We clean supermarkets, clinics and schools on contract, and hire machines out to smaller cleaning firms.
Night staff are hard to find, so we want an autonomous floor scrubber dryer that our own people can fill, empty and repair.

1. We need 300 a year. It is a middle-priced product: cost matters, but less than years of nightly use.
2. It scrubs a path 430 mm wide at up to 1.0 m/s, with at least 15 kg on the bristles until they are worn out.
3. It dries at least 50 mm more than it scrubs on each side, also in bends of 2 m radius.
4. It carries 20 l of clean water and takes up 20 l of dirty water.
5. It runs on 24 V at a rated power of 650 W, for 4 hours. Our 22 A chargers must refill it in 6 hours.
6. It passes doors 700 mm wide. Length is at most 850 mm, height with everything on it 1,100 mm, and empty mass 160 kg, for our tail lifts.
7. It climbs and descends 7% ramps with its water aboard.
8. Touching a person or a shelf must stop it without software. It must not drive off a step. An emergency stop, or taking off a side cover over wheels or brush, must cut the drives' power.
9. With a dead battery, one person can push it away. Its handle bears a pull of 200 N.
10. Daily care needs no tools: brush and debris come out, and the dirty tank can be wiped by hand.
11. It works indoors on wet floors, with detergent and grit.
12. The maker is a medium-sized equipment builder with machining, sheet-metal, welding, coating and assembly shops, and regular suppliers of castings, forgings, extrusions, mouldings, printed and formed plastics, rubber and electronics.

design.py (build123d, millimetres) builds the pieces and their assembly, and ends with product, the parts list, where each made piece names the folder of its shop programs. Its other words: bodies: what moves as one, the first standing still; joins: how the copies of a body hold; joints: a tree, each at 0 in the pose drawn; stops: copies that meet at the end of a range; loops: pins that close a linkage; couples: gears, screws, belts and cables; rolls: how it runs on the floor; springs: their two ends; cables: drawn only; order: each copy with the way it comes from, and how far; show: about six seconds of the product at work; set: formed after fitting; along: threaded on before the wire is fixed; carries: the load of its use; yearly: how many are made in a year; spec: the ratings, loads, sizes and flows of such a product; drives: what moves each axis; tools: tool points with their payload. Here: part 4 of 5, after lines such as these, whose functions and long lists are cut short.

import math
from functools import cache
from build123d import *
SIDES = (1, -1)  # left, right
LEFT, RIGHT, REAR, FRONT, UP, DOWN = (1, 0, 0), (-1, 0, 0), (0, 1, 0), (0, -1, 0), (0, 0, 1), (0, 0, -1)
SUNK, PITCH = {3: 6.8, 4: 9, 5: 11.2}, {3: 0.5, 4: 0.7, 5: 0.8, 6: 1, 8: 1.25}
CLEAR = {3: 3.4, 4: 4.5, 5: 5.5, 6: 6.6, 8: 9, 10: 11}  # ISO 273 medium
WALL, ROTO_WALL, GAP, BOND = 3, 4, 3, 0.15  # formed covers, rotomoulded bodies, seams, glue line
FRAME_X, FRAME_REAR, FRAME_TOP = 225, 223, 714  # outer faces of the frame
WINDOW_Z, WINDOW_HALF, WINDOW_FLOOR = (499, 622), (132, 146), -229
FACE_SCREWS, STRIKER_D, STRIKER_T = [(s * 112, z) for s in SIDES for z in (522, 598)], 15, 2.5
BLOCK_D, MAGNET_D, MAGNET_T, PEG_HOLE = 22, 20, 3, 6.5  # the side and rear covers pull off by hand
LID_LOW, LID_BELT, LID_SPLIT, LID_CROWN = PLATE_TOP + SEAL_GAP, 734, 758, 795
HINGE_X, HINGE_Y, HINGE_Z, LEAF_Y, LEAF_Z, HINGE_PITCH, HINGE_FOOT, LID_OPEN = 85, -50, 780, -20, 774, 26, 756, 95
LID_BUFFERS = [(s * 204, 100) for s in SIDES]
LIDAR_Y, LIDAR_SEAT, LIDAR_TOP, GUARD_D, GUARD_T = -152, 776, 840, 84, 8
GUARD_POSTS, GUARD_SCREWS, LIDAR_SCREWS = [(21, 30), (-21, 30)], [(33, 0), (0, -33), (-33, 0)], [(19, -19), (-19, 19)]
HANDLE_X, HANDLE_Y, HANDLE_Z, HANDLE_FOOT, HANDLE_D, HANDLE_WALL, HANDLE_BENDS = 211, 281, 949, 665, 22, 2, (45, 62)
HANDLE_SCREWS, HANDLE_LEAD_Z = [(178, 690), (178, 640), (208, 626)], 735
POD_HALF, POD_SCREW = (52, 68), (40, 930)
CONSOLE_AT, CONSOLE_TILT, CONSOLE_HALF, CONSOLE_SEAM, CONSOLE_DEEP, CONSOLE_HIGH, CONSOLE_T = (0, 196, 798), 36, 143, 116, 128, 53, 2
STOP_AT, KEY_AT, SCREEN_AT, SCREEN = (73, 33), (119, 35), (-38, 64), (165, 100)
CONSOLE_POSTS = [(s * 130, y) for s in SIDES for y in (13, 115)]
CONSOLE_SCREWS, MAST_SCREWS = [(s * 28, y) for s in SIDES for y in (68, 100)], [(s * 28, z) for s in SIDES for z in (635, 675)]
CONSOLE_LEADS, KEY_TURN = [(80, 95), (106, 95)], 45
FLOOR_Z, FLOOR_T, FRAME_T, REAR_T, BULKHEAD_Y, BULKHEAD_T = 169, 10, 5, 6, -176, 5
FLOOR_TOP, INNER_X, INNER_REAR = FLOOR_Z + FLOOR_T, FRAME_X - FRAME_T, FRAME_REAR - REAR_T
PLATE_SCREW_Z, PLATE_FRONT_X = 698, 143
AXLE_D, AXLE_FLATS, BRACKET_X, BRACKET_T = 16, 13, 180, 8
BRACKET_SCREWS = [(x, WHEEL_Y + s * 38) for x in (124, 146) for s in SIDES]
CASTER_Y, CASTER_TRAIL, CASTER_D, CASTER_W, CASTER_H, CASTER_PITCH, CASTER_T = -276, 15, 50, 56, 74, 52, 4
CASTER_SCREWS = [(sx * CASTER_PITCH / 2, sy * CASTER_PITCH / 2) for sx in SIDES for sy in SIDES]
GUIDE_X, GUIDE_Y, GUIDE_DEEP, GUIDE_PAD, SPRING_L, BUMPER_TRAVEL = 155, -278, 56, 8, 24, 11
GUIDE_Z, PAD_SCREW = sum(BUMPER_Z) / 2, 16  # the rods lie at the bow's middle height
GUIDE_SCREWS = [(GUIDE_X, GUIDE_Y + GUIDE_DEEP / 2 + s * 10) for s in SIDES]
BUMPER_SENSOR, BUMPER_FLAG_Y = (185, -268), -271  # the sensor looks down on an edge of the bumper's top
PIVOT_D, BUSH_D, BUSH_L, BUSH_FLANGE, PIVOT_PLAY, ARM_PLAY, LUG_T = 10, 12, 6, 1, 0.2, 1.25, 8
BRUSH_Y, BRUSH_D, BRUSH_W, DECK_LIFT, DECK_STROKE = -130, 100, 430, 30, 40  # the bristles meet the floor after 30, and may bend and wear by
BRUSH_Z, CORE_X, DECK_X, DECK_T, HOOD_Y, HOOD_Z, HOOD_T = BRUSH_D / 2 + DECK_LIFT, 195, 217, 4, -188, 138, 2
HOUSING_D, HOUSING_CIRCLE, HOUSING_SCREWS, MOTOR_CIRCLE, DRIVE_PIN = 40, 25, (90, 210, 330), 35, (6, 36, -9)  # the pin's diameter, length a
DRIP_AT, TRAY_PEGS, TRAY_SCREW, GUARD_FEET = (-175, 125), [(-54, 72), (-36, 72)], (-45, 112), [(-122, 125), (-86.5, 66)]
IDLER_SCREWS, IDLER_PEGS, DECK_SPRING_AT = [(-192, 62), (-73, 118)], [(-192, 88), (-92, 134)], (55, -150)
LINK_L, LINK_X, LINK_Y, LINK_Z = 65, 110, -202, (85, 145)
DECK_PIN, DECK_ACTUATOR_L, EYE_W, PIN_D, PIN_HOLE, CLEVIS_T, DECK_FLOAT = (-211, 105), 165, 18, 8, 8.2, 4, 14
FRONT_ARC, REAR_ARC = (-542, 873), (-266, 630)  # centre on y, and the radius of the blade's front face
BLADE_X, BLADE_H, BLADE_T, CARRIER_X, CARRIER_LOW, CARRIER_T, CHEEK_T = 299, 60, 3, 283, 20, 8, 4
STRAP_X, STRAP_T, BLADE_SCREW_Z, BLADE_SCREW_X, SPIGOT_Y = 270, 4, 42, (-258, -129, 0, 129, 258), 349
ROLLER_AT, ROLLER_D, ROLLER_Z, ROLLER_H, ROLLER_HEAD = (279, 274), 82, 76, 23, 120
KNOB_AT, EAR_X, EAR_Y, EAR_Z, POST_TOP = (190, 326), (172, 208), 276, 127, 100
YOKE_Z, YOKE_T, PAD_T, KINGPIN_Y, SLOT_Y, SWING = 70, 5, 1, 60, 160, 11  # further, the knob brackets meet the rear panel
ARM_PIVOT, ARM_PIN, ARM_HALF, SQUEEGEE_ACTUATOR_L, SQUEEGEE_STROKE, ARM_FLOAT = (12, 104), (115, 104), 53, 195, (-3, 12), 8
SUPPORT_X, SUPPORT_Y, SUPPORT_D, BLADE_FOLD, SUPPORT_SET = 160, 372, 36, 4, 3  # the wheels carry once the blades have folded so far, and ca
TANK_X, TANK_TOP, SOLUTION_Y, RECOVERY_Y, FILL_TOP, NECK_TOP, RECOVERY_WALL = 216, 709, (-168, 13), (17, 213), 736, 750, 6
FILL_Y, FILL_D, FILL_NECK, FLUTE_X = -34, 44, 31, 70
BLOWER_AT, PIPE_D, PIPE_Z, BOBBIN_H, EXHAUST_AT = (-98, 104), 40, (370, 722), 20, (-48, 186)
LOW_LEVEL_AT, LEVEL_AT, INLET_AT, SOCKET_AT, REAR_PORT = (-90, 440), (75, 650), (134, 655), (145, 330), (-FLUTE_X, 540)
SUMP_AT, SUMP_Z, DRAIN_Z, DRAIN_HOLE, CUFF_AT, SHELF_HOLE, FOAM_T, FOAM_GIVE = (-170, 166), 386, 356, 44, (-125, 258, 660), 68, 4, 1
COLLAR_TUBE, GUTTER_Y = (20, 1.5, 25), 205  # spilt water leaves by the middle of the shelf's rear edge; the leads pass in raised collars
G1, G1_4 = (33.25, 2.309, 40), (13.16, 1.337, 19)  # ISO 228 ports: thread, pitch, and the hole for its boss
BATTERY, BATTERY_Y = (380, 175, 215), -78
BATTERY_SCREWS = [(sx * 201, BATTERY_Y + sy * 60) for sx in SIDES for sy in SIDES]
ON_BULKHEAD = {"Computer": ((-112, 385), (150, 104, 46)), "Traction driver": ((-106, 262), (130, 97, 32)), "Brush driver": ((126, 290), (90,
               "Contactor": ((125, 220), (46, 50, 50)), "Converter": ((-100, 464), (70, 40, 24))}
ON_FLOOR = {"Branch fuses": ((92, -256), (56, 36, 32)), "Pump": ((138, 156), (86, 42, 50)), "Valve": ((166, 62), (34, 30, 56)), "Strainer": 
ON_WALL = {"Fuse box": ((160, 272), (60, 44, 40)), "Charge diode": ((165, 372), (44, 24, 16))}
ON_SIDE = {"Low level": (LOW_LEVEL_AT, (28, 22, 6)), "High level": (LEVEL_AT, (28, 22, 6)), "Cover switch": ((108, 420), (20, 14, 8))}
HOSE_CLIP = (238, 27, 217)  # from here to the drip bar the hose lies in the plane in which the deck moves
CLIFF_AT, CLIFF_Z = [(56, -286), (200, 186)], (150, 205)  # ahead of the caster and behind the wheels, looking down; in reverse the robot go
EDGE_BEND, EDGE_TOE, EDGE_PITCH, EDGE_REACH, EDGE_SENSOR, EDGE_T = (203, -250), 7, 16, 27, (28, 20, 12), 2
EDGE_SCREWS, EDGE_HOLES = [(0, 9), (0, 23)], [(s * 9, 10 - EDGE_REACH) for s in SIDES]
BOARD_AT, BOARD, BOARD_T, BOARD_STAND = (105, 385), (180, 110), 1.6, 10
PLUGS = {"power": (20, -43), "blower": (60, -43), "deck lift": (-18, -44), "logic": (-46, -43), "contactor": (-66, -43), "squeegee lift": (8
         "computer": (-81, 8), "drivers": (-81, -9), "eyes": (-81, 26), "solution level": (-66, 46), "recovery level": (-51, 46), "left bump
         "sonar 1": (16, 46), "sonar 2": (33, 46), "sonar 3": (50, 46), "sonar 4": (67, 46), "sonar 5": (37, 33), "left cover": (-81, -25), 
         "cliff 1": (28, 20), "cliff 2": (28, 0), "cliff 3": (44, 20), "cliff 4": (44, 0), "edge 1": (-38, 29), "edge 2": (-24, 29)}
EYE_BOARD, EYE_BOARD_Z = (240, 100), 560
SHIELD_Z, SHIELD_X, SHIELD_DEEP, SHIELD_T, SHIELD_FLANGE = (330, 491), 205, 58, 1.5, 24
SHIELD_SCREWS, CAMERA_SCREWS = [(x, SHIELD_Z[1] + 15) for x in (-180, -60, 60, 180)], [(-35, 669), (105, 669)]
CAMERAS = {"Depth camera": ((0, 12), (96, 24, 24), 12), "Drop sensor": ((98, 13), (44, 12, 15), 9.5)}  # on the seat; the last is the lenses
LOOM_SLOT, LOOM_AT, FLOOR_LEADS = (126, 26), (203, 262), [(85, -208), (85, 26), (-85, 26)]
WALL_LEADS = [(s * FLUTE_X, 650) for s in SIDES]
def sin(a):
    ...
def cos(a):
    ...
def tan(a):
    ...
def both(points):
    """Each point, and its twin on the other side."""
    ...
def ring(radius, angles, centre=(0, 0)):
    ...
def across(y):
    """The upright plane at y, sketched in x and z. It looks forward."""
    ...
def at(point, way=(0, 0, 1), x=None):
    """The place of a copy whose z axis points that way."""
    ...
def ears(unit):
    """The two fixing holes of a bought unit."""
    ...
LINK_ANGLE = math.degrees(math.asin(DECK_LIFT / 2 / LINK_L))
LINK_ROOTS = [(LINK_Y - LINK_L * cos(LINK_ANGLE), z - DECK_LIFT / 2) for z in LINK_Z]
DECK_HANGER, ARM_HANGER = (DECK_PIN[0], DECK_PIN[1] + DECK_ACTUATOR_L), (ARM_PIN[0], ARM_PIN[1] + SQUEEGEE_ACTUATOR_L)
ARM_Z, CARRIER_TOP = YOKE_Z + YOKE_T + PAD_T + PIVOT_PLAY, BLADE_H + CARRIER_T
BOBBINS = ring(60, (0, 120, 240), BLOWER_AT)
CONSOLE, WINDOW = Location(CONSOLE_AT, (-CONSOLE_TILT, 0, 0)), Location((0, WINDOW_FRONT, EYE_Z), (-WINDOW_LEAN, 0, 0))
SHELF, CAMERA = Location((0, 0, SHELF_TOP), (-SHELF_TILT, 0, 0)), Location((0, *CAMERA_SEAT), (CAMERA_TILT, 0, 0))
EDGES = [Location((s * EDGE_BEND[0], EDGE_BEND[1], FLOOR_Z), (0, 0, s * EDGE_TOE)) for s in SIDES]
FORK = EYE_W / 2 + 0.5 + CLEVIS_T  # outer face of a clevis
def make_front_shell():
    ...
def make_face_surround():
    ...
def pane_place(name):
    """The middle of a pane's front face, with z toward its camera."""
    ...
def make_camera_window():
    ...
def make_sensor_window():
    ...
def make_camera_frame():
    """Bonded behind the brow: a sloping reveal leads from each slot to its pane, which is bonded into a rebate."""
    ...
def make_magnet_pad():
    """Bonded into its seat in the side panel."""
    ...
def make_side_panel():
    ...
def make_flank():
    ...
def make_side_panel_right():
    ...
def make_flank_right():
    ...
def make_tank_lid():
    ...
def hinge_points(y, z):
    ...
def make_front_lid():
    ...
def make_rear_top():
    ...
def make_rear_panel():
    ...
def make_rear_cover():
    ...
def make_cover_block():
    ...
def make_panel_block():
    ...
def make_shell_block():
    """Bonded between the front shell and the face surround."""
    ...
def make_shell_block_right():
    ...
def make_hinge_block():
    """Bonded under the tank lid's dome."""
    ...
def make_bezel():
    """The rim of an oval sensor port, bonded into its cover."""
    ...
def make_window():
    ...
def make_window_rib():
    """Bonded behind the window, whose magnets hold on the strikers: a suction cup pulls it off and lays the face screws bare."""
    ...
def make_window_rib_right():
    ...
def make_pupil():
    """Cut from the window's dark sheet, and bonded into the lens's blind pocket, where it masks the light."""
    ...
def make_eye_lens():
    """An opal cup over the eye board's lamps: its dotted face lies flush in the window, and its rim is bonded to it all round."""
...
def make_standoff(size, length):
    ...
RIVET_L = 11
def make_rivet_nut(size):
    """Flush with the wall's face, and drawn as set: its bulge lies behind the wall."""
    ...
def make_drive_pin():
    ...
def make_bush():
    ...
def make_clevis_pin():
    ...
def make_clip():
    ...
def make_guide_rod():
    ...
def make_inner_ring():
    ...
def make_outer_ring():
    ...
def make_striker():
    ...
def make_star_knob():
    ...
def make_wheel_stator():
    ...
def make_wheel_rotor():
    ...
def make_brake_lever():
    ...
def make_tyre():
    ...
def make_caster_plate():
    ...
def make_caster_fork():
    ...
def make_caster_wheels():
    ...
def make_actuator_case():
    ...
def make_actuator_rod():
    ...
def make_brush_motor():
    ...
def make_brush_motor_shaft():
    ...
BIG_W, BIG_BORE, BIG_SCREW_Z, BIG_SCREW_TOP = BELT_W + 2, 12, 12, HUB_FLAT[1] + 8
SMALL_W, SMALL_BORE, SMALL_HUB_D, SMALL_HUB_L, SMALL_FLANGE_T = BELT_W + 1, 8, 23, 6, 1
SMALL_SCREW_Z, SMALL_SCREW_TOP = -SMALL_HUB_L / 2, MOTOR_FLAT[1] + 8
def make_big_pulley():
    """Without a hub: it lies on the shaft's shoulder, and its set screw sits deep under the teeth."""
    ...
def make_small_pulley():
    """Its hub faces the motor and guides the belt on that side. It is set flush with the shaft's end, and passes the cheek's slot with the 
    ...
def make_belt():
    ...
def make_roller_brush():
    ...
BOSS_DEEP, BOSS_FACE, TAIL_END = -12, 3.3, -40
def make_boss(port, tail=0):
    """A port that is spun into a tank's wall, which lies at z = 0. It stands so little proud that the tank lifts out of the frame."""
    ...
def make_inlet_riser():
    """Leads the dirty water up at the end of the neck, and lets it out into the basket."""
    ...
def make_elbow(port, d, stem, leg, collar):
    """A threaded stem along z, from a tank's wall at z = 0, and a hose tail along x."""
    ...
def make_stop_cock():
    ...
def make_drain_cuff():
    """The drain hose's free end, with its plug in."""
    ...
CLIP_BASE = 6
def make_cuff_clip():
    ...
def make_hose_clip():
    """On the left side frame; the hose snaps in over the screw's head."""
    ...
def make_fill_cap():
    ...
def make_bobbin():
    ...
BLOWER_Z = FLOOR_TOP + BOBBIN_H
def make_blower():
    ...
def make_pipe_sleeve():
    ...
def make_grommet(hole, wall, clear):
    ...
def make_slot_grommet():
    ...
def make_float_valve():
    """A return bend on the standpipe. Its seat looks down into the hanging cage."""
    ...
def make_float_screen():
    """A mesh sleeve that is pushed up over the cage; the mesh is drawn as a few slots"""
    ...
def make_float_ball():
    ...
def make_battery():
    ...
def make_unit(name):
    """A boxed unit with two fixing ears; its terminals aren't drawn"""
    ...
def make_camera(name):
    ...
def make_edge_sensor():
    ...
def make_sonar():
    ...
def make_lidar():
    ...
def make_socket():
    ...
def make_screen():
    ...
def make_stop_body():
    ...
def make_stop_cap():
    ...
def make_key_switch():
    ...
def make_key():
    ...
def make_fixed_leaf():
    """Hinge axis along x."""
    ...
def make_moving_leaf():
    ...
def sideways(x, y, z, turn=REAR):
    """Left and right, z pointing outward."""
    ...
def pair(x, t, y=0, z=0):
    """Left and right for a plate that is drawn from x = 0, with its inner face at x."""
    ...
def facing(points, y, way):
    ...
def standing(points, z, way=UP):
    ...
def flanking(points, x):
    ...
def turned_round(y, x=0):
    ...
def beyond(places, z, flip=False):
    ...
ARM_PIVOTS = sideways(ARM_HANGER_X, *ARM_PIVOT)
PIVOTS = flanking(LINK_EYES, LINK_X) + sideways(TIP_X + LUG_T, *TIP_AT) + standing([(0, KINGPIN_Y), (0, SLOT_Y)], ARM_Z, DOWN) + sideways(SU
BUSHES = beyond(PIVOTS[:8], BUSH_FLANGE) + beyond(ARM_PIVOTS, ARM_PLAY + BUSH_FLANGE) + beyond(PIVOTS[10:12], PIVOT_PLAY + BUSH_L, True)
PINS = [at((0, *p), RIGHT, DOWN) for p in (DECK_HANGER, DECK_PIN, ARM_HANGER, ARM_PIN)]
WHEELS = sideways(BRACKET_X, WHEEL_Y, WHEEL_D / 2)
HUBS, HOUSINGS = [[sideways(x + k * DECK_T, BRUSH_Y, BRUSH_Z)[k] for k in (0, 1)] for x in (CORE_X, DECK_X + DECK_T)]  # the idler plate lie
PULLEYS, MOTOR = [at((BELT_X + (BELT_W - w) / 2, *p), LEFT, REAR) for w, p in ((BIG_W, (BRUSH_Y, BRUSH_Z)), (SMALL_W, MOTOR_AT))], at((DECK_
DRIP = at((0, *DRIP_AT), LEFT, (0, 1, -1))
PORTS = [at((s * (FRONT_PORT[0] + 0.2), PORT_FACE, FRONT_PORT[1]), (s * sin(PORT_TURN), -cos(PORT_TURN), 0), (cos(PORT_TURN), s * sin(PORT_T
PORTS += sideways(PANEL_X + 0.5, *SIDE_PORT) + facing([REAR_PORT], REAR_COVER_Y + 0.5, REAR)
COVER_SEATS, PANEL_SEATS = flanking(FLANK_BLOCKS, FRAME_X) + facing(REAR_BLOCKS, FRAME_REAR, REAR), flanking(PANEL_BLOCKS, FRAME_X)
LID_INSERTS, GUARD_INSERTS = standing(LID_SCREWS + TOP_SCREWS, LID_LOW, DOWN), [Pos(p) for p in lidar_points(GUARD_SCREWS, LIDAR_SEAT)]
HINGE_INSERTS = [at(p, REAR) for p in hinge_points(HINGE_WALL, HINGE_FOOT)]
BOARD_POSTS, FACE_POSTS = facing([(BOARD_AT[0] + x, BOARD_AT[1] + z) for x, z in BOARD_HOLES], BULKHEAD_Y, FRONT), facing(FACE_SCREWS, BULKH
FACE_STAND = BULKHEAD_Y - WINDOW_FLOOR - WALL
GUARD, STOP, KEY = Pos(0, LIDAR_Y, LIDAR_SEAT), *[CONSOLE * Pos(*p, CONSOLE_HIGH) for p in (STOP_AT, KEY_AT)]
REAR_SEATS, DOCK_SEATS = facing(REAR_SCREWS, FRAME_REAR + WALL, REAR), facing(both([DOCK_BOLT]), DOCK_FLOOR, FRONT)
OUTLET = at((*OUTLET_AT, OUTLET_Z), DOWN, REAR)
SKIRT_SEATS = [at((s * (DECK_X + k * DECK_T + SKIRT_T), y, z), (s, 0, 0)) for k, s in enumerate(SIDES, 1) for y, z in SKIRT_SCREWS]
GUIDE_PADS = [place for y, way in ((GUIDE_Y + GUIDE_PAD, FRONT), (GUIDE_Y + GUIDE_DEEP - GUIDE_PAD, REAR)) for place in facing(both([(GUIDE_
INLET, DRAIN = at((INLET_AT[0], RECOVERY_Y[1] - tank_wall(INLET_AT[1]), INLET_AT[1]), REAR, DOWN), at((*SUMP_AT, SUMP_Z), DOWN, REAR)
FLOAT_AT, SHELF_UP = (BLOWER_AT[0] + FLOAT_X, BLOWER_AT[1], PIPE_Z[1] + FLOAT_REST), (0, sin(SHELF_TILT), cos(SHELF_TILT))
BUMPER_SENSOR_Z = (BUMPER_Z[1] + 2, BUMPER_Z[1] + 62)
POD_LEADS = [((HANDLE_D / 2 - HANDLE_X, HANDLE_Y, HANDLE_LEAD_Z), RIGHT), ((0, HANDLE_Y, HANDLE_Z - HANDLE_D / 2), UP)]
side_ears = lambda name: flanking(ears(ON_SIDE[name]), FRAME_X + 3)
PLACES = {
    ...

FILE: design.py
    "Link": [at((x, *root), LEFT, (0, cos(LINK_ANGLE), sin(LINK_ANGLE))) for root in LINK_ROOTS for x in (LINK_X + BUSH_FLANGE, -LINK_X - BUSH_FLANGE - BUSH_L)],
    "Thumb screw": flanking([TRAY_SCREW], DECK_X + DECK_T + 2)[1::2] + flanking(IDLER_SCREWS, DECK_X + 2 * DECK_T)[1::2],
    "Pivot sleeve": PIVOTS, "Arm sleeve": ARM_PIVOTS, "Bush": BUSHES, "Clevis pin": PINS, "Clip": beyond(PINS, FORK + 0.12),
    "Actuator case": [Pos(0, *p) for p in (DECK_HANGER, ARM_HANGER)], "Actuator rod": [Pos(0, *p) for p in (DECK_PIN, ARM_PIN)],
    "Support lug": pair(SUPPORT_X, 4), "Support wheel": beyond(PIVOTS[12:] + PIVOTS[8:10], 0.15),
    **{name: standing(both([ROLLER_AT]), z) for name, z in (("Roller axle", CARRIER_TOP), ("Guide roller", ROLLER_Z), ("Roller cap", CARRIER_TOP + AXLE_TOP))},
    "Knob post": standing(both([KNOB_AT]), CARRIER_TOP), "Star knob": standing(both([KNOB_AT]), EAR_Z),
    "Bobbin": standing(BOBBINS, FLOOR_TOP), "Board standoff": BOARD_POSTS, "Face standoff": FACE_POSTS,
    **{name: sideways(FRAME_X, *point)[name.endswith("level"):] for name, (point, size) in ON_SIDE.items()},
    **{name: facing([point], INNER_REAR, FRONT) for name, (point, size) in ON_WALL.items()}, "Lid insert": LID_INSERTS, "Small insert": GUARD_INSERTS + HINGE_INSERTS,
    "Bezel": PORTS, "Sonar": PORTS, "Cover block": beyond(COVER_SEATS, MAGNET_T), "Panel block": beyond(PANEL_SEATS, MAGNET_T), "Cover magnet": COVER_SEATS + PANEL_SEATS,
    "Striker": beyond(FACE_POSTS, FACE_STAND + WALL + BOARD_T), "Hinge block": [Pos(), turned_round(LEAF_Y)],
    **{name: [Pos(s * HINGE_X, HINGE_Y, HINGE_Z) for s in SIDES] for name in ("Fixed leaf", "Moving leaf")},
    "Lid buffer": standing(LID_BUFFERS, LID_SPLIT), "Guard post": [GUARD * Pos(x, y, GUARD_T) for x, y in GUARD_POSTS],
    "Console side": [CONSOLE, CONSOLE * turned_round(CONSOLE_DEEP / 2)], "Console pillar": [CONSOLE * Pos(x, y, 3) for x, y in CONSOLE_POSTS],
    "Console grommet": [CONSOLE * Pos(x, y) for x, y in CONSOLE_LEADS],
    "Collar grommet": [SHELF * at((s * FLUTE_X, GUTTER_Y, COLLAR_TUBE[2]), DOWN) for s in SIDES], "Floor grommet": standing(FLOOR_LEADS, FLOOR_TOP, DOWN), "Panel socket": facing(WALL_LEADS, FRAME_REAR, REAR),
    "Handle foot": [Pos(), turned_round(FRAME_REAR + FOOT_T / 2)], "Pod button": [at(point, out) for point, out in POD_BUTTONS]}

FASTENERS = {
    "Bracket screw": ("ISO4762 M8x16", standing(both(BRACKET_SCREWS), FLOOR_Z - BRACKET_T, DOWN)),
    "Axle nut": ("ISO4035 M16x1.5", beyond(WHEELS, -BRACKET_T, True)),
    "Caster bolt": ("ISO4017 M8x12", standing([(x, CASTER_Y + y) for x, y in CASTER_SCREWS], CASTER_H - CASTER_T, DOWN)),
    "Guide screw": ("ISO4762 M8x30", standing(both(GUIDE_SCREWS), FLOOR_TOP)),
    "Pad screw": ("ISO7380 M4x16", [pad * Pos(0, s * PAD_SCREW, GUIDE_PAD) for pad in GUIDE_PADS for s in SIDES]),
    "Edge bracket screw": ("ISO7380 M4x10", [edge * at((x, y, -EDGE_T), DOWN) for edge in EDGES for x, y in EDGE_SCREWS]),
    "Edge sensor screw": ("ISO7380 M3x6", [sensor * Pos(x, y, EDGE_T) for sensor in PLACES["Edge sensor"] for x, y in EDGE_HOLES]),
    "Skirt washer": ("ISO7089 M4", SKIRT_SEATS), "Skirt screw": ("ISO7380 M4x8", beyond(SKIRT_SEATS, 0.8)), "Flap screw": ("ISO7380 M4x10", facing(FLAP_SCREWS, HOOD_Y + HOOD_T, REAR)),
    "Magnet screw": ("ISO7380 M4x10", [place * Pos(x, y, 3) for place in PLACES["Switch actuator"] for x, y in ears(((0, 0), ON_SIDE["Cover switch"][1]))]),
    "Roller washer": ("ISO7089 M8", standing(both([ROLLER_AT]), ROLLER_HEAD - 1.6)),
    "Pivot screw": ("ISO4762 M6x16", beyond(PIVOTS[:10], SLEEVE_L + 2)), "Arm screw": ("ISO4762 M6x20", beyond(ARM_PIVOTS, ARM_SLEEVE_L + 2)),
    "Pivot bolt": ("ISO4762 M6x25", beyond(PIVOTS[10:], SLEEVE_L + 2)), "Pivot nut": ("ISO7040 M6", beyond(PIVOTS[10:], -4, True)),
    "Idler peg": ("ISO2338 5x12", flanking(IDLER_PEGS, DECK_X)[1::2]),
    "Housing screw": ("ISO10642 M4x8", [seat * Pos(x, y, 4) for seat in HOUSINGS for x, y in ring(HOUSING_CIRCLE, HOUSING_SCREWS)]),
    "Motor screw": ("ISO7380 M5x12", [MOTOR * Pos(x, y, DECK_T) for x, y in ring(MOTOR_CIRCLE, range(45, 360, 90))]),
    "Big set screw": ("ISO4026 M4x8", [PULLEYS[0] * at((BIG_SCREW_TOP, 0, BIG_SCREW_Z), LEFT)]),
    "Small set screw": ("ISO4026 M4x8", [PULLEYS[1] * at((SMALL_SCREW_TOP, 0, SMALL_SCREW_Z), LEFT)]),
    "Belt guard screw": ("ISO4762 M4x12", flanking(GUARD_FEET, DECK_X + DECK_T + 8)[::2]),
    "Tray peg": ("ISO2338 5x12", flanking(TRAY_PEGS, DECK_X + DECK_T - 12)[::2]),
    "Blade screw": ("ISO7380 M4x12", [at(p, -Vector(way)) for p, way in radial(FRONT_ARC, FRONT_ARC[1] - CHEEK_T, BLADE_SCREW_Z)]
                    + [at(p, way) for p, way in radial(REAR_ARC, REAR_ARC[1] + BLADE_T + CHEEK_T, BLADE_SCREW_Z)]),
    "Roller bolt": ("ISO4017 M8x60", standing(both([ROLLER_AT]), ROLLER_HEAD)),
    "Knob stud": ("ROD M8x85", standing(both([KNOB_AT]), BLADE_H + 85)),
    "Stud nut": ("ISO4032 M8", standing(both([KNOB_AT]), POST_TOP) + standing(both([KNOB_AT]), EAR_Z - YOKE_T - 6.8)),
    "Battery bolt": ("ISO4017 M8x12", standing(BATTERY_SCREWS, FLOOR_TOP + 3)),
    "Blower bolt": ("ISO4017 M6x10", standing(BOBBINS, BLOWER_Z + 3)),
    "Floor unit screw": ("ISO7380 M4x10", standing([p for unit in ON_FLOOR.values() for p in ears(unit)], FLOOR_TOP + 3)),
    "Bulkhead unit screw": ("ISO7380 M4x8", facing([p for unit in ON_BULKHEAD.values() for p in ears(unit)], BULKHEAD_Y - 3, FRONT)),
    "Wall unit screw": ("ISO7380 M4x8", facing([p for unit in ON_WALL.values() for p in ears(unit)], INNER_REAR - 3, FRONT)),
    "Side unit screw": ("ISO7380 M4x8", side_ears("Low level")[1::2] + side_ears("High level")[1::2] + side_ears("Cover switch") + flanking([HOSE_CLIP[1:]], FRAME_X + 3)[:1]),
    "Cuff screw": ("ISO4762 M6x12", facing([CUFF_AT[::2]], FRAME_REAR + CLIP_BASE, REAR)),
    "Board screw": ("ISO7380 M3x6", beyond(BOARD_POSTS, BOARD_STAND + BOARD_T)),
    "Shield screw": ("ISO7380 M4x8", facing(SHIELD_SCREWS, SHIELD_Y - SHIELD_T, FRONT) + facing(CAMERA_SCREWS, BULKHEAD_Y - 2, FRONT)),
    "Camera screw": ("ISO7380 M3x6", [at(p, -Vector(CAMERA_UP)) for p in CAMERA_POINTS]),
    "Socket screw": ("ISO7380 M4x8", facing([(SOCKET_AT[0], SOCKET_AT[1] + s * 20) for s in SIDES], FRAME_REAR + 3, REAR)),
    "Peg screw": ("ISO4762 M3x10", beyond(PLACES["Cover magnet"], 0, True)),
    "Rear panel washer": ("ISO7089 M6", REAR_SEATS), "Rear panel screw": ("ISO7380 M6x12", beyond(REAR_SEATS, 1.6)),
    "Lid screw": ("ISO7380 M5x16", beyond(LID_INSERTS, LID_LOW - FRAME_TOP)), "Guard screw": ("ISO10642 M4x20", beyond(GUARD_INSERTS, GUARD_T)),
    "Hinge screw": ("ISO7380 M4x12", beyond(HINGE_INSERTS, 2)), "Leaf screw": ("TAPPING 4.2x13", [at(p, DOWN) for p in hinge_points(LEAF_Y, LEAF_Z - 2)]),
    "Lidar screw": ("ISO10642 M3x12", [GUARD * at((x, y, 0), DOWN) for x, y in LIDAR_SCREWS]),
    "Post screw": ("ISO10642 M3x16", [GUARD * at((x, y, z), way) for z, way in ((0, DOWN), (LIDAR_TOP - LIDAR_SEAT, UP)) for x, y in GUARD_POSTS]),
    "Front plate screw": ("ISO7380 M5x8", facing(both([(PLATE_FRONT_X, PLATE_SCREW_Z)]), BULKHEAD_Y - 3, FRONT)),
    "Rear plate screw": ("ISO7380 M5x12", facing(both([(FLUTE_X, PLATE_SCREW_Z)]), FRAME_REAR, REAR)),
    "Clinch nut": ("CLINCH M5", facing(both([(FLUTE_X, PLATE_SCREW_Z)]), INNER_REAR - 3, FRONT)),
    "Dock screw": ("ISO7380 M5x12", DOCK_SEATS),
    "Face screw": ("ISO10642 M4x12", beyond(PLACES["Striker"], STRIKER_T)), "Window magnet": ("MAGNET 10x3", beyond(PLACES["Striker"], STRIKER_T)),
    "Mast screw": ("ISO7380 M6x12", facing(MAST_SCREWS, FRAME_REAR + MAST_T, REAR)), "Handle screw": ("ISO7380 M6x12", facing(both(HANDLE_SCREWS), FRAME_REAR + FOOT_T, REAR)),
    "Console screw": ("ISO7380 M5x16", [CONSOLE * Pos(x, y, 3) for x, y in CONSOLE_SCREWS]),
    "Pillar screw": ("ISO7380 M4x10", [CONSOLE * at((x, y, 0), DOWN) for x, y in CONSOLE_POSTS]),
    "Switch nut": ("ring nut M22x1", beyond([STOP, KEY], -CONSOLE_T, True)),
    "Sensor nut": ("ISO4035 M8x1", standing(both([BUMPER_SENSOR]), FLOOR_Z, DOWN) + standing(both([BUMPER_SENSOR]), FLOOR_TOP)),
    "Cliff nut": ("ring nut M18x1", standing(both(CLIFF_AT), FLOOR_Z, DOWN) + standing(both(CLIFF_AT), FLOOR_TOP)),
    "Socket nut": ("ISO4035 M16x1.5", facing(WALL_LEADS, INNER_REAR, FRONT)),
    "Pod screw": ("TAPPING 4.2x16", facing(both([POD_SCREW]), HANDLE_Y + POD_SEAT, REAR))}
PLACES.update({name: places for name, (standard, places) in FASTENERS.items()})

# Screws that turn or shake are locked: with thread lock, or beside ABS, which thread lock cracks, with a nylon patch.
LOCKS = {**dict.fromkeys(("Bracket screw", "Axle nut", "Caster bolt", "Guide rod", "Knob stud", "Pivot screw", "Arm screw", "Guide screw", "Housing screw", "Motor screw", "Big set screw", "Small set screw", "Roller bolt", "Blower bolt",
                          "Battery bolt", "Bulkhead unit screw", "Mast screw", "Handle screw"), " with thread lock"),
         **dict.fromkeys(("Blade screw", "Pad screw", "Skirt screw", "Flap screw", "Edge bracket screw", "Rear panel screw", "Dock screw", "Face screw"), " with nylon patch")}


def copies(name, piece=None):
    return [place * (piece or make_standard(FASTENERS[name][0])) for place in PLACES[name]]


def on_bulkhead(name):
    return facing([ON_BULKHEAD[name][0]], BULKHEAD_Y, FRONT)[0]


if __name__ == "__main__":
    assembly = Compound(children=[
        Pos() * make_floor(),  # Floor-1
        *copies("Side frame", make_side_frame()),  # Side frame
        Pos() * make_rear_wall(),  # Rear wall-1
        Pos() * make_bulkhead(),  # Bulkhead-1
        SHELF * make_shelf(),  # Shelf-1
        *copies("Shelf collar", make_shelf_collar()),  # Shelf collar
        *copies("Tip leg", make_tip_leg()),  # Tip leg
        *copies("Link hanger", make_link_hanger()),  # Link hanger
        *copies("Arm hanger", make_arm_hanger()),  # Arm hanger
        *copies("Front clevis", make_front_clevis()),  # Front clevis
        *copies("Rear clevis", make_rear_clevis()),  # Rear clevis
        *copies("Shell tab", make_shell_tab()),  # Shell tab
        Pos(0, CASTER_Y, CASTER_H + LUG_T) * make_caster_post(),  # Caster post-1
        Pos(0, CASTER_Y, CASTER_H) * make_caster_foot(),  # Caster foot-1
        Pos() * make_top_plate(),  # Top plate-1
        Pos() * make_lid_gasket(),  # Lid gasket-1
        *copies("Wheel bracket", make_wheel_bracket()),  # Wheel bracket
        *copies("Wheel stator", make_wheel_stator()),  # Wheel stator
        *copies("Wheel rotor", make_wheel_rotor()),  # Wheel rotor
        *copies("Tyre", make_tyre()),  # Tyre
        *copies("Brake lever", make_brake_lever()),  # Brake lever
        Pos(0, CASTER_Y) * make_caster_plate(),  # Caster plate-1
        Pos(0, CASTER_Y) * make_caster_fork(),  # Caster fork-1
        at((0, CASTER_Y - CASTER_TRAIL, CASTER_D / 2), LEFT) * make_caster_wheels(),  # Caster wheels-1
        Pos() * make_bumper_bow(),  # Bumper bow-1
        Pos() * make_bumper_top(),  # Bumper top-1
        *copies("Bumper lug", make_bumper_lug()),  # Bumper lug
        *copies("Bumper guide", make_bumper_guide()),  # Bumper guide
        *copies("Guide pad", make_guide_pad()),  # Guide pad
        *copies("Bumper stop", make_bumper_stop()),  # Bumper stop
        *copies("Bumper spring", make_bumper_spring()),  # Bumper spring
        *copies("Guide rod", make_guide_rod()),  # Guide rod with thread lock
        *copies("Bumper sensor", stack((8, 0, BUMPER_SENSOR_Z[1] - BUMPER_SENSOR_Z[0]))),  # Bumper sensor
        *copies("Cliff sensor", stack((18, 0, CLIFF_Z[1] - CLIFF_Z[0]))),  # Cliff sensor

        *copies("Edge bracket", make_edge_bracket()),  # Edge bracket
        *copies("Edge sensor", make_edge_sensor()),  # Edge sensor
        Pos() * make_deck_hood(),  # Deck hood-1
        Pos(DECK_X, 0) * make_deck_cheek(),  # Deck cheek-1
        Pos(-DECK_X - DECK_T, 0) * make_idler_cheek(),  # Idler cheek-1
        Pos(-DECK_X - 2 * DECK_T, 0) * make_idler_plate(),  # Idler plate-1
        *copies("Deck lug", make_deck_lug()),  # Deck lug
        *copies("Deck clevis", make_deck_clevis()),  # Deck clevis
        *copies("Floor seat", make_spring_seat()),  # Floor seat
        *copies("Hood seat", make_spring_seat()),  # Hood seat
        *copies("Deck spring", make_deck_spring()),  # Deck spring
        DRIP * make_drip_bar(),  # Drip bar-1
        Pos() * make_debris_tray(),  # Debris tray-1
        Pos() * make_tray_ramp(),  # Tray ramp-1
        *copies("Side skirt", make_side_skirt()),  # Side skirt
        Pos() * make_front_flap(),  # Front flap-1
        Pos() * make_flap_strap(),  # Flap strap-1
        *copies("Thumb screw", stack((4, -8, 0), (8, 0, 6), (16, 6, 9.5))),  # Thumb screw
        at((0, BRUSH_Y, BRUSH_Z), LEFT, REAR) * make_roller_brush(),  # Roller brush-1
        *copies("Brush hub", make_brush_hub()),  # Brush hub
        HUBS[0] * at((0, 0, DRIVE_PIN[2]), LEFT) * make_drive_pin(),  # Drive pin-1
        *copies("Inner ring", make_inner_ring()),  # Inner ring
        *copies("Outer ring", make_outer_ring()),  # Outer ring
        *copies("Bearing housing", make_bearing_housing()),  # Bearing housing
        MOTOR * make_brush_motor(),  # Brush motor-1
        MOTOR * make_brush_motor_shaft(),  # Brush motor shaft-1
        PULLEYS[0] * make_big_pulley(),  # Big pulley-1
        PULLEYS[1] * make_small_pulley(),  # Small pulley-1
        Pos() * make_belt(),  # Belt-1
        Pos() * make_belt_guard(),  # Belt guard-1
        *copies("Link", make_link()),  # Link
        *copies("Bush", make_bush()),  # Bush
        *copies("Pivot sleeve", make_pivot_sleeve()),  # Pivot sleeve
        *copies("Arm sleeve", make_arm_sleeve()),  # Arm sleeve
        *copies("Actuator case", make_actuator_case()),  # Actuator case
        *copies("Actuator rod", make_actuator_rod()),  # Actuator rod
        Pos(0, DECK_PIN[0]) * make_actuator_boot(),  # Actuator boot-1
        *copies("Clevis pin", make_clevis_pin()),  # Clevis pin
        *copies("Clip", make_clip()),  # Clip
        Pos() * make_lift_arm(),  # Lift arm-1
        *copies("Arm clevis", make_arm_clevis()),  # Arm clevis
        Pos() * make_slide_pad(),  # Slide pad-1
        Pos() * make_yoke(),  # Yoke-1
        Pos() * make_carrier_plate(),  # Carrier plate-1
        Pos() * make_front_cheek(),  # Front cheek-1
        Pos() * make_rear_cheek(),  # Rear cheek-1
        Pos(0, SPIGOT_Y, CARRIER_TOP) * make_spigot(),  # Spigot-1
        *copies("Support lug", make_support_lug()),  # Support lug
        *copies("Support wheel", make_support_wheel()),  # Support wheel
        Pos() * make_front_blade(),  # Front blade-1
        Pos() * make_rear_blade(),  # Rear blade-1
        Pos() * make_front_strap(),  # Front strap-1
        Pos() * make_rear_strap(),  # Rear strap-1
        *copies("Roller axle", make_roller_axle()),  # Roller axle
        *copies("Guide roller", make_guide_roller()),  # Guide roller
        *copies("Roller cap", make_roller_cap()),  # Roller cap
        *copies("Knob post", make_knob_post()),  # Knob post
        *copies("Star knob", make_star_knob()),  # Star knob
        Pos() * make_solution_tank(),  # Solution tank-1
        Pos() * make_recovery_tank(),  # Recovery tank-1
        SHELF * make_tank_pad(),  # Tank pad-1
        Pos() * make_neck_seal(),  # Neck seal-1
        Pos(0, FILL_Y, FILL_TOP) * make_fill_cap(),  # Fill cap-1
        Pos() * make_tank_gasket(),  # Tank gasket-1
        Pos() * make_tank_cover(),  # Tank cover-1
        *copies("Cover pilot", make_cover_pilot()),  # Cover pilot
        Pos() * make_debris_basket(),  # Debris basket-1
        Pos(*BLOWER_AT, PIPE_Z[0]) * make_standpipe(),  # Standpipe-1
        Pos(*BLOWER_AT, PIPE_Z[1]) * make_float_valve(),  # Float valve-1
        Pos(FLOAT_AT) * make_float_ball(),  # Float ball-1
        Pos(*FLOAT_AT[:2], PIPE_Z[1]) * make_float_screen(),  # Float screen-1
        Pos(*BLOWER_AT, PIPE_Z[0] - 1) * make_pipe_sleeve(),  # Pipe sleeve-1
        Pos(*BLOWER_AT, BLOWER_Z) * make_blower(),  # Blower-1
        *copies("Bobbin", make_bobbin()),  # Bobbin
        OUTLET * make_boss(G1_4),  # Outlet boss-1
        OUTLET * make_stop_cock(),  # Stop cock-1
        INLET * make_boss(G1, 32),  # Inlet boss-1
        INLET * make_inlet_riser(),  # Inlet riser-1
        INLET * make_elbow(G1, 32, 52, 50, 16),  # Inlet elbow-1
        DRAIN * make_boss(G1),  # Drain boss-1
        DRAIN * make_elbow(G1, 32, SUMP_Z - DRAIN_Z, 50, 8),  # Drain elbow-1
        Pos(CUFF_AT) * make_cuff_clip(),  # Cuff clip-1
        Pos(CUFF_AT) * make_drain_cuff(),  # Drain cuff-1
        at(HOSE_CLIP, REAR, UP) * make_hose_clip(),  # Hose clip-1
        *copies("Low level", make_unit("Low level")),  # Low level
        *copies("High level", make_unit("High level")),  # High level
        *copies("Cover switch", make_unit("Cover switch")),  # Cover switch
        *copies("Switch actuator", make_unit("Cover switch")),  # Switch actuator
        *copies("Magnet pad", make_magnet_pad()),  # Magnet pad
        Pos(0, BATTERY_Y, FLOOR_TOP) * make_battery(),  # Battery-1
        at((SOCKET_AT[0], FRAME_REAR, SOCKET_AT[1]), REAR, LEFT) * make_socket(),  # Charging socket-1
        *copies("Fuse box", make_unit("Fuse box")),  # Fuse box
        *copies("Charge diode", make_unit("Charge diode")),  # Charge diode
        Pos(*ON_FLOOR["Branch fuses"][0], FLOOR_TOP) * make_unit("Branch fuses"),  # Branch fuses-1
        Pos(*ON_FLOOR["Pump"][0], FLOOR_TOP) * make_unit("Pump"),  # Pump-1
        Pos(*ON_FLOOR["Valve"][0], FLOOR_TOP) * make_unit("Valve"),  # Valve-1
        Pos(*ON_FLOOR["Strainer"][0], FLOOR_TOP) * make_unit("Strainer"),  # Strainer-1
        on_bulkhead("Computer") * make_unit("Computer"),  # Computer-1
        on_bulkhead("Traction driver") * make_unit("Traction driver"),  # Traction driver-1
        on_bulkhead("Brush driver") * make_unit("Brush driver"),  # Brush driver-1
        on_bulkhead("Contactor") * make_unit("Contactor"),  # Contactor-1
        on_bulkhead("Converter") * make_unit("Converter"),  # Converter-1
        CAMERA * Pos(*CAMERAS["Depth camera"][0]) * make_camera("Depth camera"),  # Depth camera-1
        CAMERA * Pos(*CAMERAS["Drop sensor"][0]) * make_camera("Drop sensor"),  # Drop sensor-1
        *copies("Board standoff", make_standoff(3, BOARD_STAND)),  # Board standoff
        at((BOARD_AT[0], BULKHEAD_Y - BOARD_STAND, BOARD_AT[1]), FRONT, LEFT) * make_controller_board(),  # Controller board-1
        Pos() * make_splash_shield(),  # Splash shield-1
        Location(across(BULKHEAD_Y)) * make_shield_gasket(),  # Shield gasket-1
        Pos() * make_camera_bracket(),  # Camera bracket-1
        *copies("Face standoff", make_standoff(4, FACE_STAND)),  # Face standoff
        at((0, WINDOW_FLOOR, EYE_BOARD_Z), FRONT, LEFT) * make_eye_board(),  # Eye board-1
        WINDOW * make_eye_lens(),  # Eye lens-1
        WINDOW * make_eye_lens_right(),  # Eye lens right-1
        *copies("Pupil", make_pupil()),  # Pupil
        WINDOW * make_window(),  # Window-1
        Pos() * make_window_rib(),  # Window rib-1
        Pos() * make_window_rib_right(),  # Window rib right-1
        *copies("Striker", make_striker()),  # Striker
        Pos() * make_front_shell(),  # Front shell-1
        Pos() * make_face_surround(),  # Face surround-1
        Pos() * make_camera_frame(),  # Camera frame-1
        pane_place("Depth camera") * make_camera_window(),  # Camera window-1
        pane_place("Drop sensor") * make_sensor_window(),  # Sensor window-1
        Pos() * make_shell_block(),  # Shell block-1
        Pos() * make_shell_block_right(),  # Shell block right-1
        Pos() * make_side_panel(),  # Side panel-1
        Pos() * make_side_panel_right(),  # Side panel right-1
        Pos() * make_flank(),  # Flank-1
        Pos() * make_flank_right(),  # Flank right-1
        Pos() * make_rear_panel(),  # Rear panel-1
        Pos() * make_rear_cover(),  # Rear cover-1
        *copies("Cover block", make_cover_block()),  # Cover block
        *copies("Panel block", make_panel_block()),  # Panel block
        *copies("Cover magnet", stack((MAGNET_D, 0, MAGNET_T), hole=CLEAR[3])),  # Cover magnet
        *copies("Bezel", make_bezel()),  # Bezel
        *copies("Sonar", make_sonar()),  # Sonar
        Pos() * make_front_lid(),  # Front lid-1
        Pos() * make_rear_top(),  # Rear top-1
        Pos() * make_tank_lid(),  # Tank lid-1
        *copies("Hinge block", make_hinge_block()),  # Hinge block
        *copies("Fixed leaf", make_fixed_leaf()),  # Fixed leaf
        *copies("Moving leaf", make_moving_leaf()),  # Moving leaf
        *copies("Lid buffer", stack((5, -7, 0), (10, 0, GAP))),  # Lid buffer
        GUARD * make_guard_base(),  # Guard base-1
        *copies("Guard post", make_guard_post()),  # Guard post
        Pos(0, LIDAR_Y, LIDAR_TOP - GUARD_T) * make_guard_cap(),  # Guard cap-1
        GUARD * Pos(0, 0, GUARD_T) * make_lidar(),  # Lidar-1
        Pos() * make_console_mast(),  # Console mast-1
        CONSOLE * make_console_plate(),  # Console plate-1
        CONSOLE * make_console_back(),  # Console back-1
        CONSOLE * make_console_top(),  # Console top-1
        *copies("Console side", make_console_side()),  # Console side
        *copies("Console pillar", make_console_pillar()),  # Console pillar
        at((LOOM_AT[0], BULKHEAD_Y, LOOM_AT[1]), REAR, UP) * make_slot_grommet(),  # Slot grommet-1
        *copies("Floor grommet", make_grommet(24, FLOOR_T, 20)),  # Floor grommet
        *copies("Collar grommet", make_grommet(COLLAR_TUBE[0] - 2 * COLLAR_TUBE[1], COLLAR_TUBE[2] + FRAME_T, 15)),  # Collar grommet
        *copies("Panel socket", stack((16, -24, 0), (20, 0, 4), (15, 4, 16))),  # Panel socket
        *[at(*hole) * make_grommet(8, 3.6, 4.4) for hole in POD_LEADS],  # Handle grommet
        *copies("Console grommet", make_grommet(18, 3, 10)),  # Console grommet
        CONSOLE * Pos(*SCREEN_AT, CONSOLE_HIGH) * make_screen(),  # Touchscreen-1
        STOP * make_stop_body(),  # Stop button-1
        STOP * make_stop_cap(),  # Stop cap-1
        KEY * make_key_switch(),  # Key switch-1
        KEY * Rot(0, 0, KEY_TURN) * make_key(),  # Key-1
        Pos() * make_handle(),  # Handle-1
        *copies("Handle foot", make_handle_foot()),  # Handle foot
        Pos() * make_pod_front(),  # Pod front-1
        Pos() * make_pod_rear(),  # Pod rear-1
        *copies("Pod button", stack((6.9, -9, 2.5))),  # Pod button
        at(POD_SWITCH, POD_BACK) * stack((15.9, -9, 1)),  # Pod switch-1
        *copies("Bracket screw"),  # Bracket screw with thread lock
        *copies("Axle nut"),  # Axle nut with thread lock
        *copies("Caster bolt"),  # Caster bolt with thread lock
        *copies("Guide screw"),  # Guide screw with thread lock
        *copies("Pad screw"),  # Pad screw with nylon patch
        *copies("Edge bracket screw"),  # Edge bracket screw with nylon patch
        *copies("Edge sensor screw"),  # Edge sensor screw
        *copies("Skirt washer"),  # Skirt washer
        *copies("Skirt screw"),  # Skirt screw with nylon patch
        *copies("Flap screw"),  # Flap screw with nylon patch
        *copies("Magnet screw"),  # Magnet screw
        *copies("Roller washer"),  # Roller washer
        *copies("Pivot screw"),  # Pivot screw with thread lock
        *copies("Pivot bolt"),  # Pivot bolt
        *copies("Pivot nut"),  # Pivot nut
        *copies("Arm screw"),  # Arm screw with thread lock
        *copies("Idler peg"),  # Idler peg
        *copies("Housing screw"),  # Housing screw with thread lock
        *copies("Motor screw"),  # Motor screw with thread lock
        *copies("Big set screw"),  # Big set screw with thread lock
        *copies("Small set screw"),  # Small set screw with thread lock
        *copies("Belt guard screw"),  # Belt guard screw
        *copies("Tray peg"),  # Tray peg
        *copies("Blade screw"),  # Blade screw with nylon patch
        *copies("Roller bolt"),  # Roller bolt with thread lock
        *copies("Knob stud"),  # Knob stud with thread lock
        *copies("Stud nut"),  # Stud nut
        *copies("Battery bolt"),  # Battery bolt with thread lock
        *copies("Blower bolt"),  # Blower bolt with thread lock
        *copies("Floor unit screw"),  # Floor unit screw
        *copies("Bulkhead unit screw"),  # Bulkhead unit screw with thread lock
        *copies("Wall unit screw"),  # Wall unit screw
        *copies("Side unit screw"),  # Side unit screw
        *copies("Cuff screw"),  # Cuff screw
        *copies("Board screw"),  # Board screw
        *copies("Shield screw"),  # Shield screw
        *copies("Camera screw"),  # Camera screw
        *copies("Socket screw"),  # Socket screw
        *copies("Peg screw"),  # Peg screw
        *copies("Rear panel washer"),  # Rear panel washer
        *copies("Rear panel screw"),  # Rear panel screw with nylon patch
        *copies("Lid insert", make_rivet_nut(5)),  # Lid insert
        *copies("Lid screw"),  # Lid screw
        *copies("Small insert", make_rivet_nut(4)),  # Small insert
        *copies("Guard screw"),  # Guard screw
        *copies("Hinge screw"),  # Hinge screw
        *copies("Leaf screw"),  # Leaf screw
        *copies("Lidar screw"),  # Lidar screw
        *copies("Post screw"),  # Post screw
        *copies("Front plate screw"),  # Front plate screw
        *copies("Rear plate screw"),  # Rear plate screw
        *copies("Clinch nut"),  # Clinch nut
        *copies("Dock screw"),  # Dock screw with nylon patch
        *copies("Face screw"),  # Face screw with nylon patch
        *copies("Window magnet"),  # Window magnet
        *copies("Mast screw"),  # Mast screw with thread lock
        *copies("Handle screw"),  # Handle screw with thread lock
        *copies("Console screw"),  # Console screw
        *copies("Pillar screw"),  # Pillar screw
        *copies("Switch nut"),  # Switch nut
        *copies("Sensor nut"),  # Sensor nut
        *copies("Cliff nut"),  # Cliff nut
        *copies("Socket nut"),  # Socket nut
        *copies("Pod screw"),  # Pod screw
    ])


# ---------------------------------------------------------------- The product
def named(name):
    return name + LOCKS.get(name, "")


def some(name, *numbers):
    return [f"{named(name)}-{k}" for k in numbers]


def every(*names):
    """The names of all copies of these pieces; a name with its number stands for itself."""
    return [copy for name in names for copy in (some(*name.rsplit("-", 1)) if name[-1].isdigit() else some(name, *range(1, len(PLACES.get(name, "1")) + 1)))]


def made(material, finish, *names):
    return {name: {"folder": name.lower().replace(" ", "_"), "material": material, "finish": finish} for name in names}


def bought(name, grams, finish, material="steel", *threads):
    return {"bought": name, "grams": grams, "finish": finish, "material": material, **({"threads": list(threads)} if threads else {})}


def thread(d, start, way, length, male=False, pitch=None):
    return {"male": male, "d": d, "pitch": pitch or PITCH[d], "from": list(start), "to": [a + b * length for a, b in zip(start, way)]}


def joined(how, to, *names):
    return [[copy, to, how] for copy in every(*names)]


def paired(how, these, those):
    return [[a, b, how] for a, b in zip(these, those)]


def hinge(name, on, moves, point, axis, span=None, **words):
    return {"name": name, "type": "hinge", "on": on, "moves": moves, "at": list(point), "axis": list(axis), **({"range": list(span)} if span else {}), **words}


def slide(name, on, moves, point, axis, span, **words):
    return {**hinge(name, on, moves, point, axis, span, **words), "type": "slide"}


def put(names, way=None, travel=0, *further):
    """One step of the order; with further moves, a path from its place outward."""
    step = {"put": every(*names.split(", ")) if isinstance(names, str) and names[0] != "@" else [names] if isinstance(names, str) else names}
    if further:
        return [{**step, "path": [[round(c * travel, 2) for c in way], *map(list, further)]}]
    return [{**step, "from": [round(c, 4) for c in way], "travel": travel} if way else step]


def each(names, travel, way=1, *further):
    """Copies that come along their own axes, those of one direction in one step."""
    steps = {}
    for copy in every(*names.split(", ")) if isinstance(names, str) else names:
        name, number = copy.rsplit("-", 1)
        axis = Plane(PLACES[name.split(" with ")[0]][int(number) - 1]).z_dir * way
        steps.setdefault(tuple(round(c, 4) + 0.0 for c in axis), []).append(copy)
    return [step for axis, group in steps.items() for step in put(group, axis, travel, *further)]


def group(name, *steps):
    return [{"group": name, "steps": sum(steps, [])}]


def lead(d, *corners, finish="black rubber"):
    """A cable or hose through these corners, each bent on 3.5 diameters; a corner on a moving body names it last."""
    corners = [tuple(p) for p in corners]
    points = [Vector(*p[:3]) for p in corners]
    runs = [b - a for a, b in zip(points, points[1:])]
    want = [0] + [3.5 * d * tan(u.get_angle(v) / 2) for u, v in zip(runs, runs[1:])] + [0]
    share = [1] + [min(1, (run.length - 1) / max(a + b, 1)) for run, a, b in zip(runs, want, want[1:])] + [1]
    reach = [w * min(a, b) for w, a, b in zip(want, share, share[1:])]
    return {"d": d, "finish": finish, "through": [[corners[n][3] if len(corners[n]) > 3 else "frame", [round(c, 1) for c in points[n] + run.normalized() * way * reach[n]], [round(c, 3) for c in run.normalized()]]
                                                  for k, run in enumerate(runs) for n, way in ((k, 1), (k + 1, -1))]}


LOOM_Y = BULKHEAD_Y - 46


def socket(name):
    """The last corner of a lead, and its end in a socket of the controller board."""
    return [(BOARD_AT[0] + PLUGS[name][0], y, BOARD_AT[1] + PLUGS[name][1]) for y in (LOOM_Y, BULKHEAD_Y - BOARD_STAND - BOARD_T - 2)]


def slot(x, z, start=26, end=LOOM_Y):
    """The way forward on the battery's left, and through the bulkhead."""
    return [(x, y, z) for y in (start, end)]


def from_right(y, z):
    """The way from under the right side panel, in at the service window and across behind the battery."""
    return [(-229, y, 370), (-198, y, 370), (-170, 26, z)]


def drip_loop(x, y):
    """The way down outside the splash shield's right end, and up under it into the computer."""
    return [(-212, y, 520), (-212, y, 314), (x, y, 314), (x, y, 333)]


def port(size, start, length, male=False):
    return thread(size[0], (0, 0, start), DOWN, length, male, size[1])


def on_magnets(cover, block, blocks, first, way, *sensors, path=(45,)):
    """Builds a cover with its blocks, magnets and sensors, and sets it on the frame."""
    magnets = [first + k for k in blocks]
    return group(cover, put(cover), each(some(block, *blocks), 30, -1), each(some("Cover magnet", *magnets), 10, -1), each(some("Peg screw", *magnets), 12), *sensors) + put("@" + cover, way, *path)


def brush_end(k, way, extra):
    """A hub in its bearing and housing."""
    return group(f"brush end {k}", put([f"Brush hub-{k}"]), put([f"Inner ring-{k}", f"Outer ring-{k}"], way, 40), extra, each([f"Bearing housing-{k}"], 45))


def sonar(k):
    return each([f"Bezel-{k}"], 20, -1) + each([f"Sonar-{k}"], 25, -1)


def switch_magnet(k):
    return each([f"Magnet pad-{k}"], 30) + each([f"Switch actuator-{k}"], 15) + each(some("Magnet screw", 2 * k - 1, 2 * k), 15)


TEAL, GREY, PALE, DARK, RED = "#2fd0d8", "#6a6c6b", "#c4c6c6", "#1c1c1e", "#8e1c22"
STEEL, STAINLESS, ACETAL = "mild steel S235", "stainless steel 304", "acetal (POM)"
BLACK, LIVE = DARK + " plastic", "red rubber"
HUB_MOTOR = "hub motor 24 V 150 W, 160 x 50, with planetary gearbox, encoder and spring-applied brake with release lever and switch"
ACTUATOR = "linear actuator 24 V 20 W, 500 N, stroke 50, self-locking, with end switches and potentiometer"
BRUSH_MOTOR, CASTER, HINGE = "brushless motor 24 V 200 W 1800 rpm, frame 60, IP65, with Hall sensors", "twin-wheel swivel castor 50 mm, 100 kg", "stainless torque hinge 40 mm, 1 N m"
STOP_BUTTON, KEY_SWITCH = "emergency stop button 22 mm, 24 V 6 A, 2 NC", "key switch 22 mm, 24 V 6 A"
BRUSH_BEARING, FLOAT = "stainless double-row ball bearing 3202-2RS, 15 x 35 x 15.9", "float shut-off DN40 with return bend, cage and ball"
PANEL_THREAD = thread(22, (0, 0, 0), DOWN, 12, True, 1)
SIDE_NAMES = ("left", "right")
FRAME = "Floor-1"

product = {
    "name": "Autonomous floor scrubber dryer", "yearly": 300,
    "pieces": {
        **made(STEEL, GREY + " paint", "Floor", "Side frame", "Rear wall", "Bulkhead", "Shelf", "Link hanger", "Arm hanger", "Front clevis", "Rear clevis", "Shell tab", "Caster post", "Caster foot",
               "Shelf collar", "Tip leg", "Floor seat", "Top plate", "Wheel bracket", "Bumper bow", "Bumper top", "Bumper lug", "Bumper stop", "Console mast", "Console plate", "Handle", "Handle foot", "Camera bracket"),
        **made(STEEL, TEAL + " paint", "Console top", "Console side", "Console pillar"), **made(STEEL, DARK + " paint", "Console back", "Edge bracket"),
        **made(STAINLESS, "stainless steel", "Bumper spring", "Deck spring", "Hood seat", "Deck hood", "Deck cheek", "Idler cheek", "Idler plate", "Deck lug", "Deck clevis", "Drip bar", "Debris tray", "Brush hub", "Link", "Pivot sleeve",
               "Arm sleeve", "Lift arm", "Arm clevis", "Yoke", "Front strap", "Rear strap", "Roller axle", "Roller cap", "Knob post", "Flap strap", "Debris basket"),
        **made(STAINLESS, PALE + " paint", "Carrier plate", "Front cheek", "Rear cheek", "Spigot", "Support lug"),
        **made("aluminium 6061-T6", "aluminium", "Bearing housing", "Bumper guide"), **made("aluminium 6061-T6", DARK + " paint", "Guard base", "Guard post", "Guard cap"), **made("aluminium 5052-H32", "aluminium", "Splash shield"),
        **made(ACETAL, PALE + " plastic", "Slide pad", "Support wheel", "Guide roller"), **made(ACETAL, BLACK, "Guide pad"),
        **made("rubber NR", RED + " rubber", "Front blade", "Rear blade"), **made("foam", "black rubber", "Tank gasket", "Tank pad", "Neck seal", "Lid gasket", "Shield gasket", "Actuator boot"),
        **made("rubber EPDM", "black rubber", "Tray ramp", "Side skirt", "Front flap"),
        **made("ABS", TEAL + " plastic", "Front shell", "Flank", "Flank right", "Tank lid", "Rear cover"),
        **made("ABS", GREY + " plastic", "Face surround", "Side panel", "Side panel right", "Rear panel", "Cover block", "Panel block", "Magnet pad"), **made("PA12", GREY + " plastic", "Camera frame"),
        **made("HDPE", TEAL + " plastic", "Front lid", "Rear top"), **made("HDPE", "white plastic", "Solution tank", "Recovery tank", "Standpipe"),
        **made("PA12", BLACK, "Belt guard", "Shell block", "Shell block right", "Hinge block", "Window rib", "Window rib right"), **made("ABS", BLACK, "Bezel"), **made("ABS", GREY + " plastic", "Pod front", "Pod rear"),
        **made("PC", "#c9c9c9 plastic", "Eye lens", "Eye lens right"), **made("acrylic", BLACK, "Window", "Pupil", "Sensor window"), **made("acrylic", "clear", "Tank cover", "Cover pilot", "Camera window"),  # the dark acrylic passes infrared
        **made("FR4", "green plastic", "Controller board"), **made("FR4", BLACK, "Eye board"),
        **{named(name): {"bought": standard} for name, (standard, places) in FASTENERS.items()},
        "Switch nut": bought("ring nut M22x1", 3, BLACK, "plastic", thread(22, (0, 0, 0), UP, 4, pitch=1)), "Cliff nut": bought("ring nut M18x1", 2, BLACK, "plastic", thread(18, (0, 0, 0), UP, 3, pitch=1)),
        named("Dock screw"): {"bought": FASTENERS["Dock screw"][0], "finish": "blackened steel"}, "Clip": {"bought": "DIN6799 6"},  # under the floor, screws and clips are stainless
        "Inner ring": bought(BRUSH_BEARING, 24, "stainless steel", "stainless steel"), "Outer ring": bought(BRUSH_BEARING, 42, "stainless steel", "stainless steel"),
        "Drive pin": bought("stainless dowel pin ISO 2338 6 m6 x 36", 8, "stainless steel", "stainless steel"),
        **{name: {**bought(f"stainless rivet nut M{d}, knurled, for a 4 mm wall", d - 3, "stainless steel", "stainless steel", thread(d, (0, 0, 0), DOWN, RIVET_L)), "set": True}
           for name, d in (("Lid insert", 5), ("Small insert", 4))},
        "Cover magnet": bought("ring magnet NdFeB 20 x 3.4 x 3, 40 N", 7, "chrome"), "Striker": bought("countersunk steel striker disc 15 x 2.5, for M4", 3, "zinc steel"),
        "Thumb screw": bought("stainless knurled thumb screw DIN 464 M4x8", 8, "stainless steel", "stainless steel", thread(4, (0, 0, 0), DOWN, 8, True)), "Lid buffer": bought("push-in buffer 10 x 3", 1, "black rubber", "rubber EPDM"),
        "Wheel stator": bought(HUB_MOTOR, 2300, "steel", "steel", thread(AXLE_D, (0, 0, -2), DOWN, BRACKET_T + 9, True, 1.5)),
        "Wheel rotor": bought(HUB_MOTOR, 1700, "#4a4c4c paint", "aluminium"), "Tyre": bought(HUB_MOTOR, 380, TEAL + " plastic", "polyurethane"), "Brake lever": bought(HUB_MOTOR, 50, RED + " paint"),
        "Caster plate": bought(CASTER, 380, "zinc steel"), "Caster fork": bought(CASTER, 170, GREY + " paint"), "Caster wheels": bought(CASTER, 130, GREY + " plastic", "polyamide"),
        named("Guide rod"): bought("stainless shoulder screw ISO 7379 10x80", 64, "stainless steel", "stainless steel", thread(8, (0, 0, -SPRING_L - GUIDE_DEEP), DOWN, 13, True)),
        "Bumper sensor": bought("inductive proximity sensor M8 x 60, 4 mm range, 24 V, normally closed", 20, "stainless steel", "stainless steel", thread(8, (0, 0, 0), UP, BUMPER_SENSOR_Z[1] - BUMPER_SENSOR_Z[0], True, 1)),
        "Cliff sensor": bought("optical floor sensor M18 x 55, background suppression 50 to 300 mm, 24 V", 25, BLACK, "plastic", thread(18, (0, 0, 0), UP, CLIFF_Z[1] - CLIFF_Z[0], True, 1)),
        "Edge sensor": bought("laser time-of-flight sensor 28 x 20 x 12, 10 to 30 V, IP67, range 1.5 m, output on while it sees floor within 0.8 m", 20, BLACK, "plastic", *[thread(3, (x, y, 0), DOWN, 6) for x, y in EDGE_HOLES]),
        "Roller brush": bought("roller brush 100 x 430, PP bristles", 1300, "#30343a plastic", "PP"),
        "Brush motor": bought(BRUSH_MOTOR, 1500, DARK + " paint", "aluminium", *[thread(5, (x, y, 0), DOWN, 11) for x, y in ring(MOTOR_CIRCLE, range(45, 360, 90))]),
        "Brush motor shaft": bought(BRUSH_MOTOR, 400, "steel"),
        "Big pulley": bought("timing pulley 60-3MGT-15, without hub, bore 12", 104, "aluminium", "aluminium", thread(4, (BIG_BORE / 2, 0, BIG_SCREW_Z), LEFT, 7)),

        "Small pulley": bought("timing pulley 20-3MGT-15, flanged, bore 8", 14, "aluminium", "aluminium", thread(4, (SMALL_BORE / 2, 0, SMALL_SCREW_Z), LEFT, 7.5)),
        "Belt": bought("timing belt 330-3MGT-15, 3 mm pitch", 13, "black rubber", "rubber"), "Bush": bought("flanged plain bush 10 x 12 x 7", 1, "#55585a plastic", "polyamide"),
        "Actuator case": bought(ACTUATOR, 750, "aluminium", "aluminium"), "Actuator rod": bought(ACTUATOR, 150, "stainless steel", "stainless steel"),
        "Clevis pin": bought("stainless clevis pin 8 x 30 with groove", 15, "stainless steel", "stainless steel"),
        "Star knob": bought("star knob DIN 6336 40, M8", 22, BLACK, "polyamide", thread(8, (0, 0, 0), UP, 21)),
        "Fill cap": bought("vented tank plug 44", 25, "black rubber", "rubber EPDM"), "Pipe sleeve": bought("pipe sleeve 40 x 32", 22, "black rubber", "rubber EPDM"),
        "Float valve": bought(FLOAT, 90, BLACK, "PP"), "Float ball": bought(FLOAT, 8, "white plastic", "PP"),
        "Float screen": bought("float screen, push-on filter sleeve 48 x 75 with 0.3 mm stainless mesh", 20, "white plastic", "PP"),
        "Blower": bought("two-stage vacuum blower 24 V 350 W with silencer", 2700, "zinc steel"),
        "Bobbin": bought("anti-vibration mount 20 x 20, M6", 22, "black rubber", "steel", thread(6, (0, 0, 0), DOWN, FLOOR_T, True), thread(6, (0, 0, BOBBIN_H), DOWN, 9)),
        "Outlet boss": bought("spin-weld boss G1/4", 4, "white plastic", "HDPE", port(G1_4, BOSS_FACE, BOSS_FACE - BOSS_DEEP - 2)),
        **{name: bought(kind, grams, "white plastic", "HDPE", port(G1, BOSS_FACE, BOSS_FACE - BOSS_DEEP - 2)) for name, kind, grams in (("Inlet boss", "spin-weld boss G1 with tail 32", 18), ("Drain boss", "spin-weld boss G1", 10))},
        "Stop cock": bought("swivel angle stop cock G1/4 with O-ring, tail 9 for 8 mm hose", 15, "white plastic", "PP", port(G1_4, 12, 12 - BOSS_DEEP - 3.5, True)),
        "Inlet elbow": bought("hose elbow G1 x 32, sealed with PTFE tape", 45, BLACK, "PP", port(G1, 16, 16 - BOSS_DEEP - 3.5, True)), "Inlet riser": bought("moulded hose 32, two bends", 60, "black rubber", "rubber EPDM"),
        "Drain elbow": bought("swivel hose elbow G1 x 32, with O-ring", 45, BLACK, "PP", port(G1, 8, 8 - BOSS_DEEP - 3.5, True)),
        "Drain cuff": bought("drain hose cuff 32 with plug", 70, "black rubber", "rubber EPDM"), "Cuff clip": bought("pipe clip 40", 14, BLACK, "polyamide"), "Hose clip": bought("pipe clip 12", 2, BLACK, "polyamide"),
        **{name: bought("flat capacitive level sensor 24 V, senses through the wall", 12, BLACK, "plastic") for name in ("Low level", "High level")},
        "Cover switch": bought("magnetic safety switch 24 V 0.5 A, closes within 5 mm of its actuator", 10, BLACK, "plastic"), "Switch actuator": bought("coded magnet actuator for the safety switch", 10, BLACK, "plastic"),
        "Battery": bought("LiFePO4 battery 25.6 V 120 Ah with 100 A protection board and thermistor", 28000, DARK + " paint"),
        "Charging socket": bought("charging socket 24 V 50 A, 2 poles and pilot, with sprung cap", 70, GREY + " plastic", "plastic"), "Charge diode": bought("potted ideal diode 24 V 50 A", 40, BLACK, "aluminium"),
        "Fuse box": bought("sealed fuse box IP67 24 V, 60 A main, 30 A charge and 5 A logic fuse, with minus bar", 180, BLACK, "plastic"),
        "Branch fuses": bought("sealed fuse box IP67 24 V, 30 A, 25 A and 20 A fuse, with minus bar", 120, BLACK, "plastic"),
        "Pump": bought("diaphragm pump 24 V 10 W, 0.5 l/min", 350, BLACK, "plastic"), "Valve": bought("solenoid valve 24 V 5 W", 120, BLACK, "plastic"), "Strainer": bought("line strainer 80 mesh", 40, "white plastic", "PP"),
        "Computer": bought("fanless navigation computer 12 V 25 W with inertial sensor and CAN", 900, "aluminium", "aluminium"),
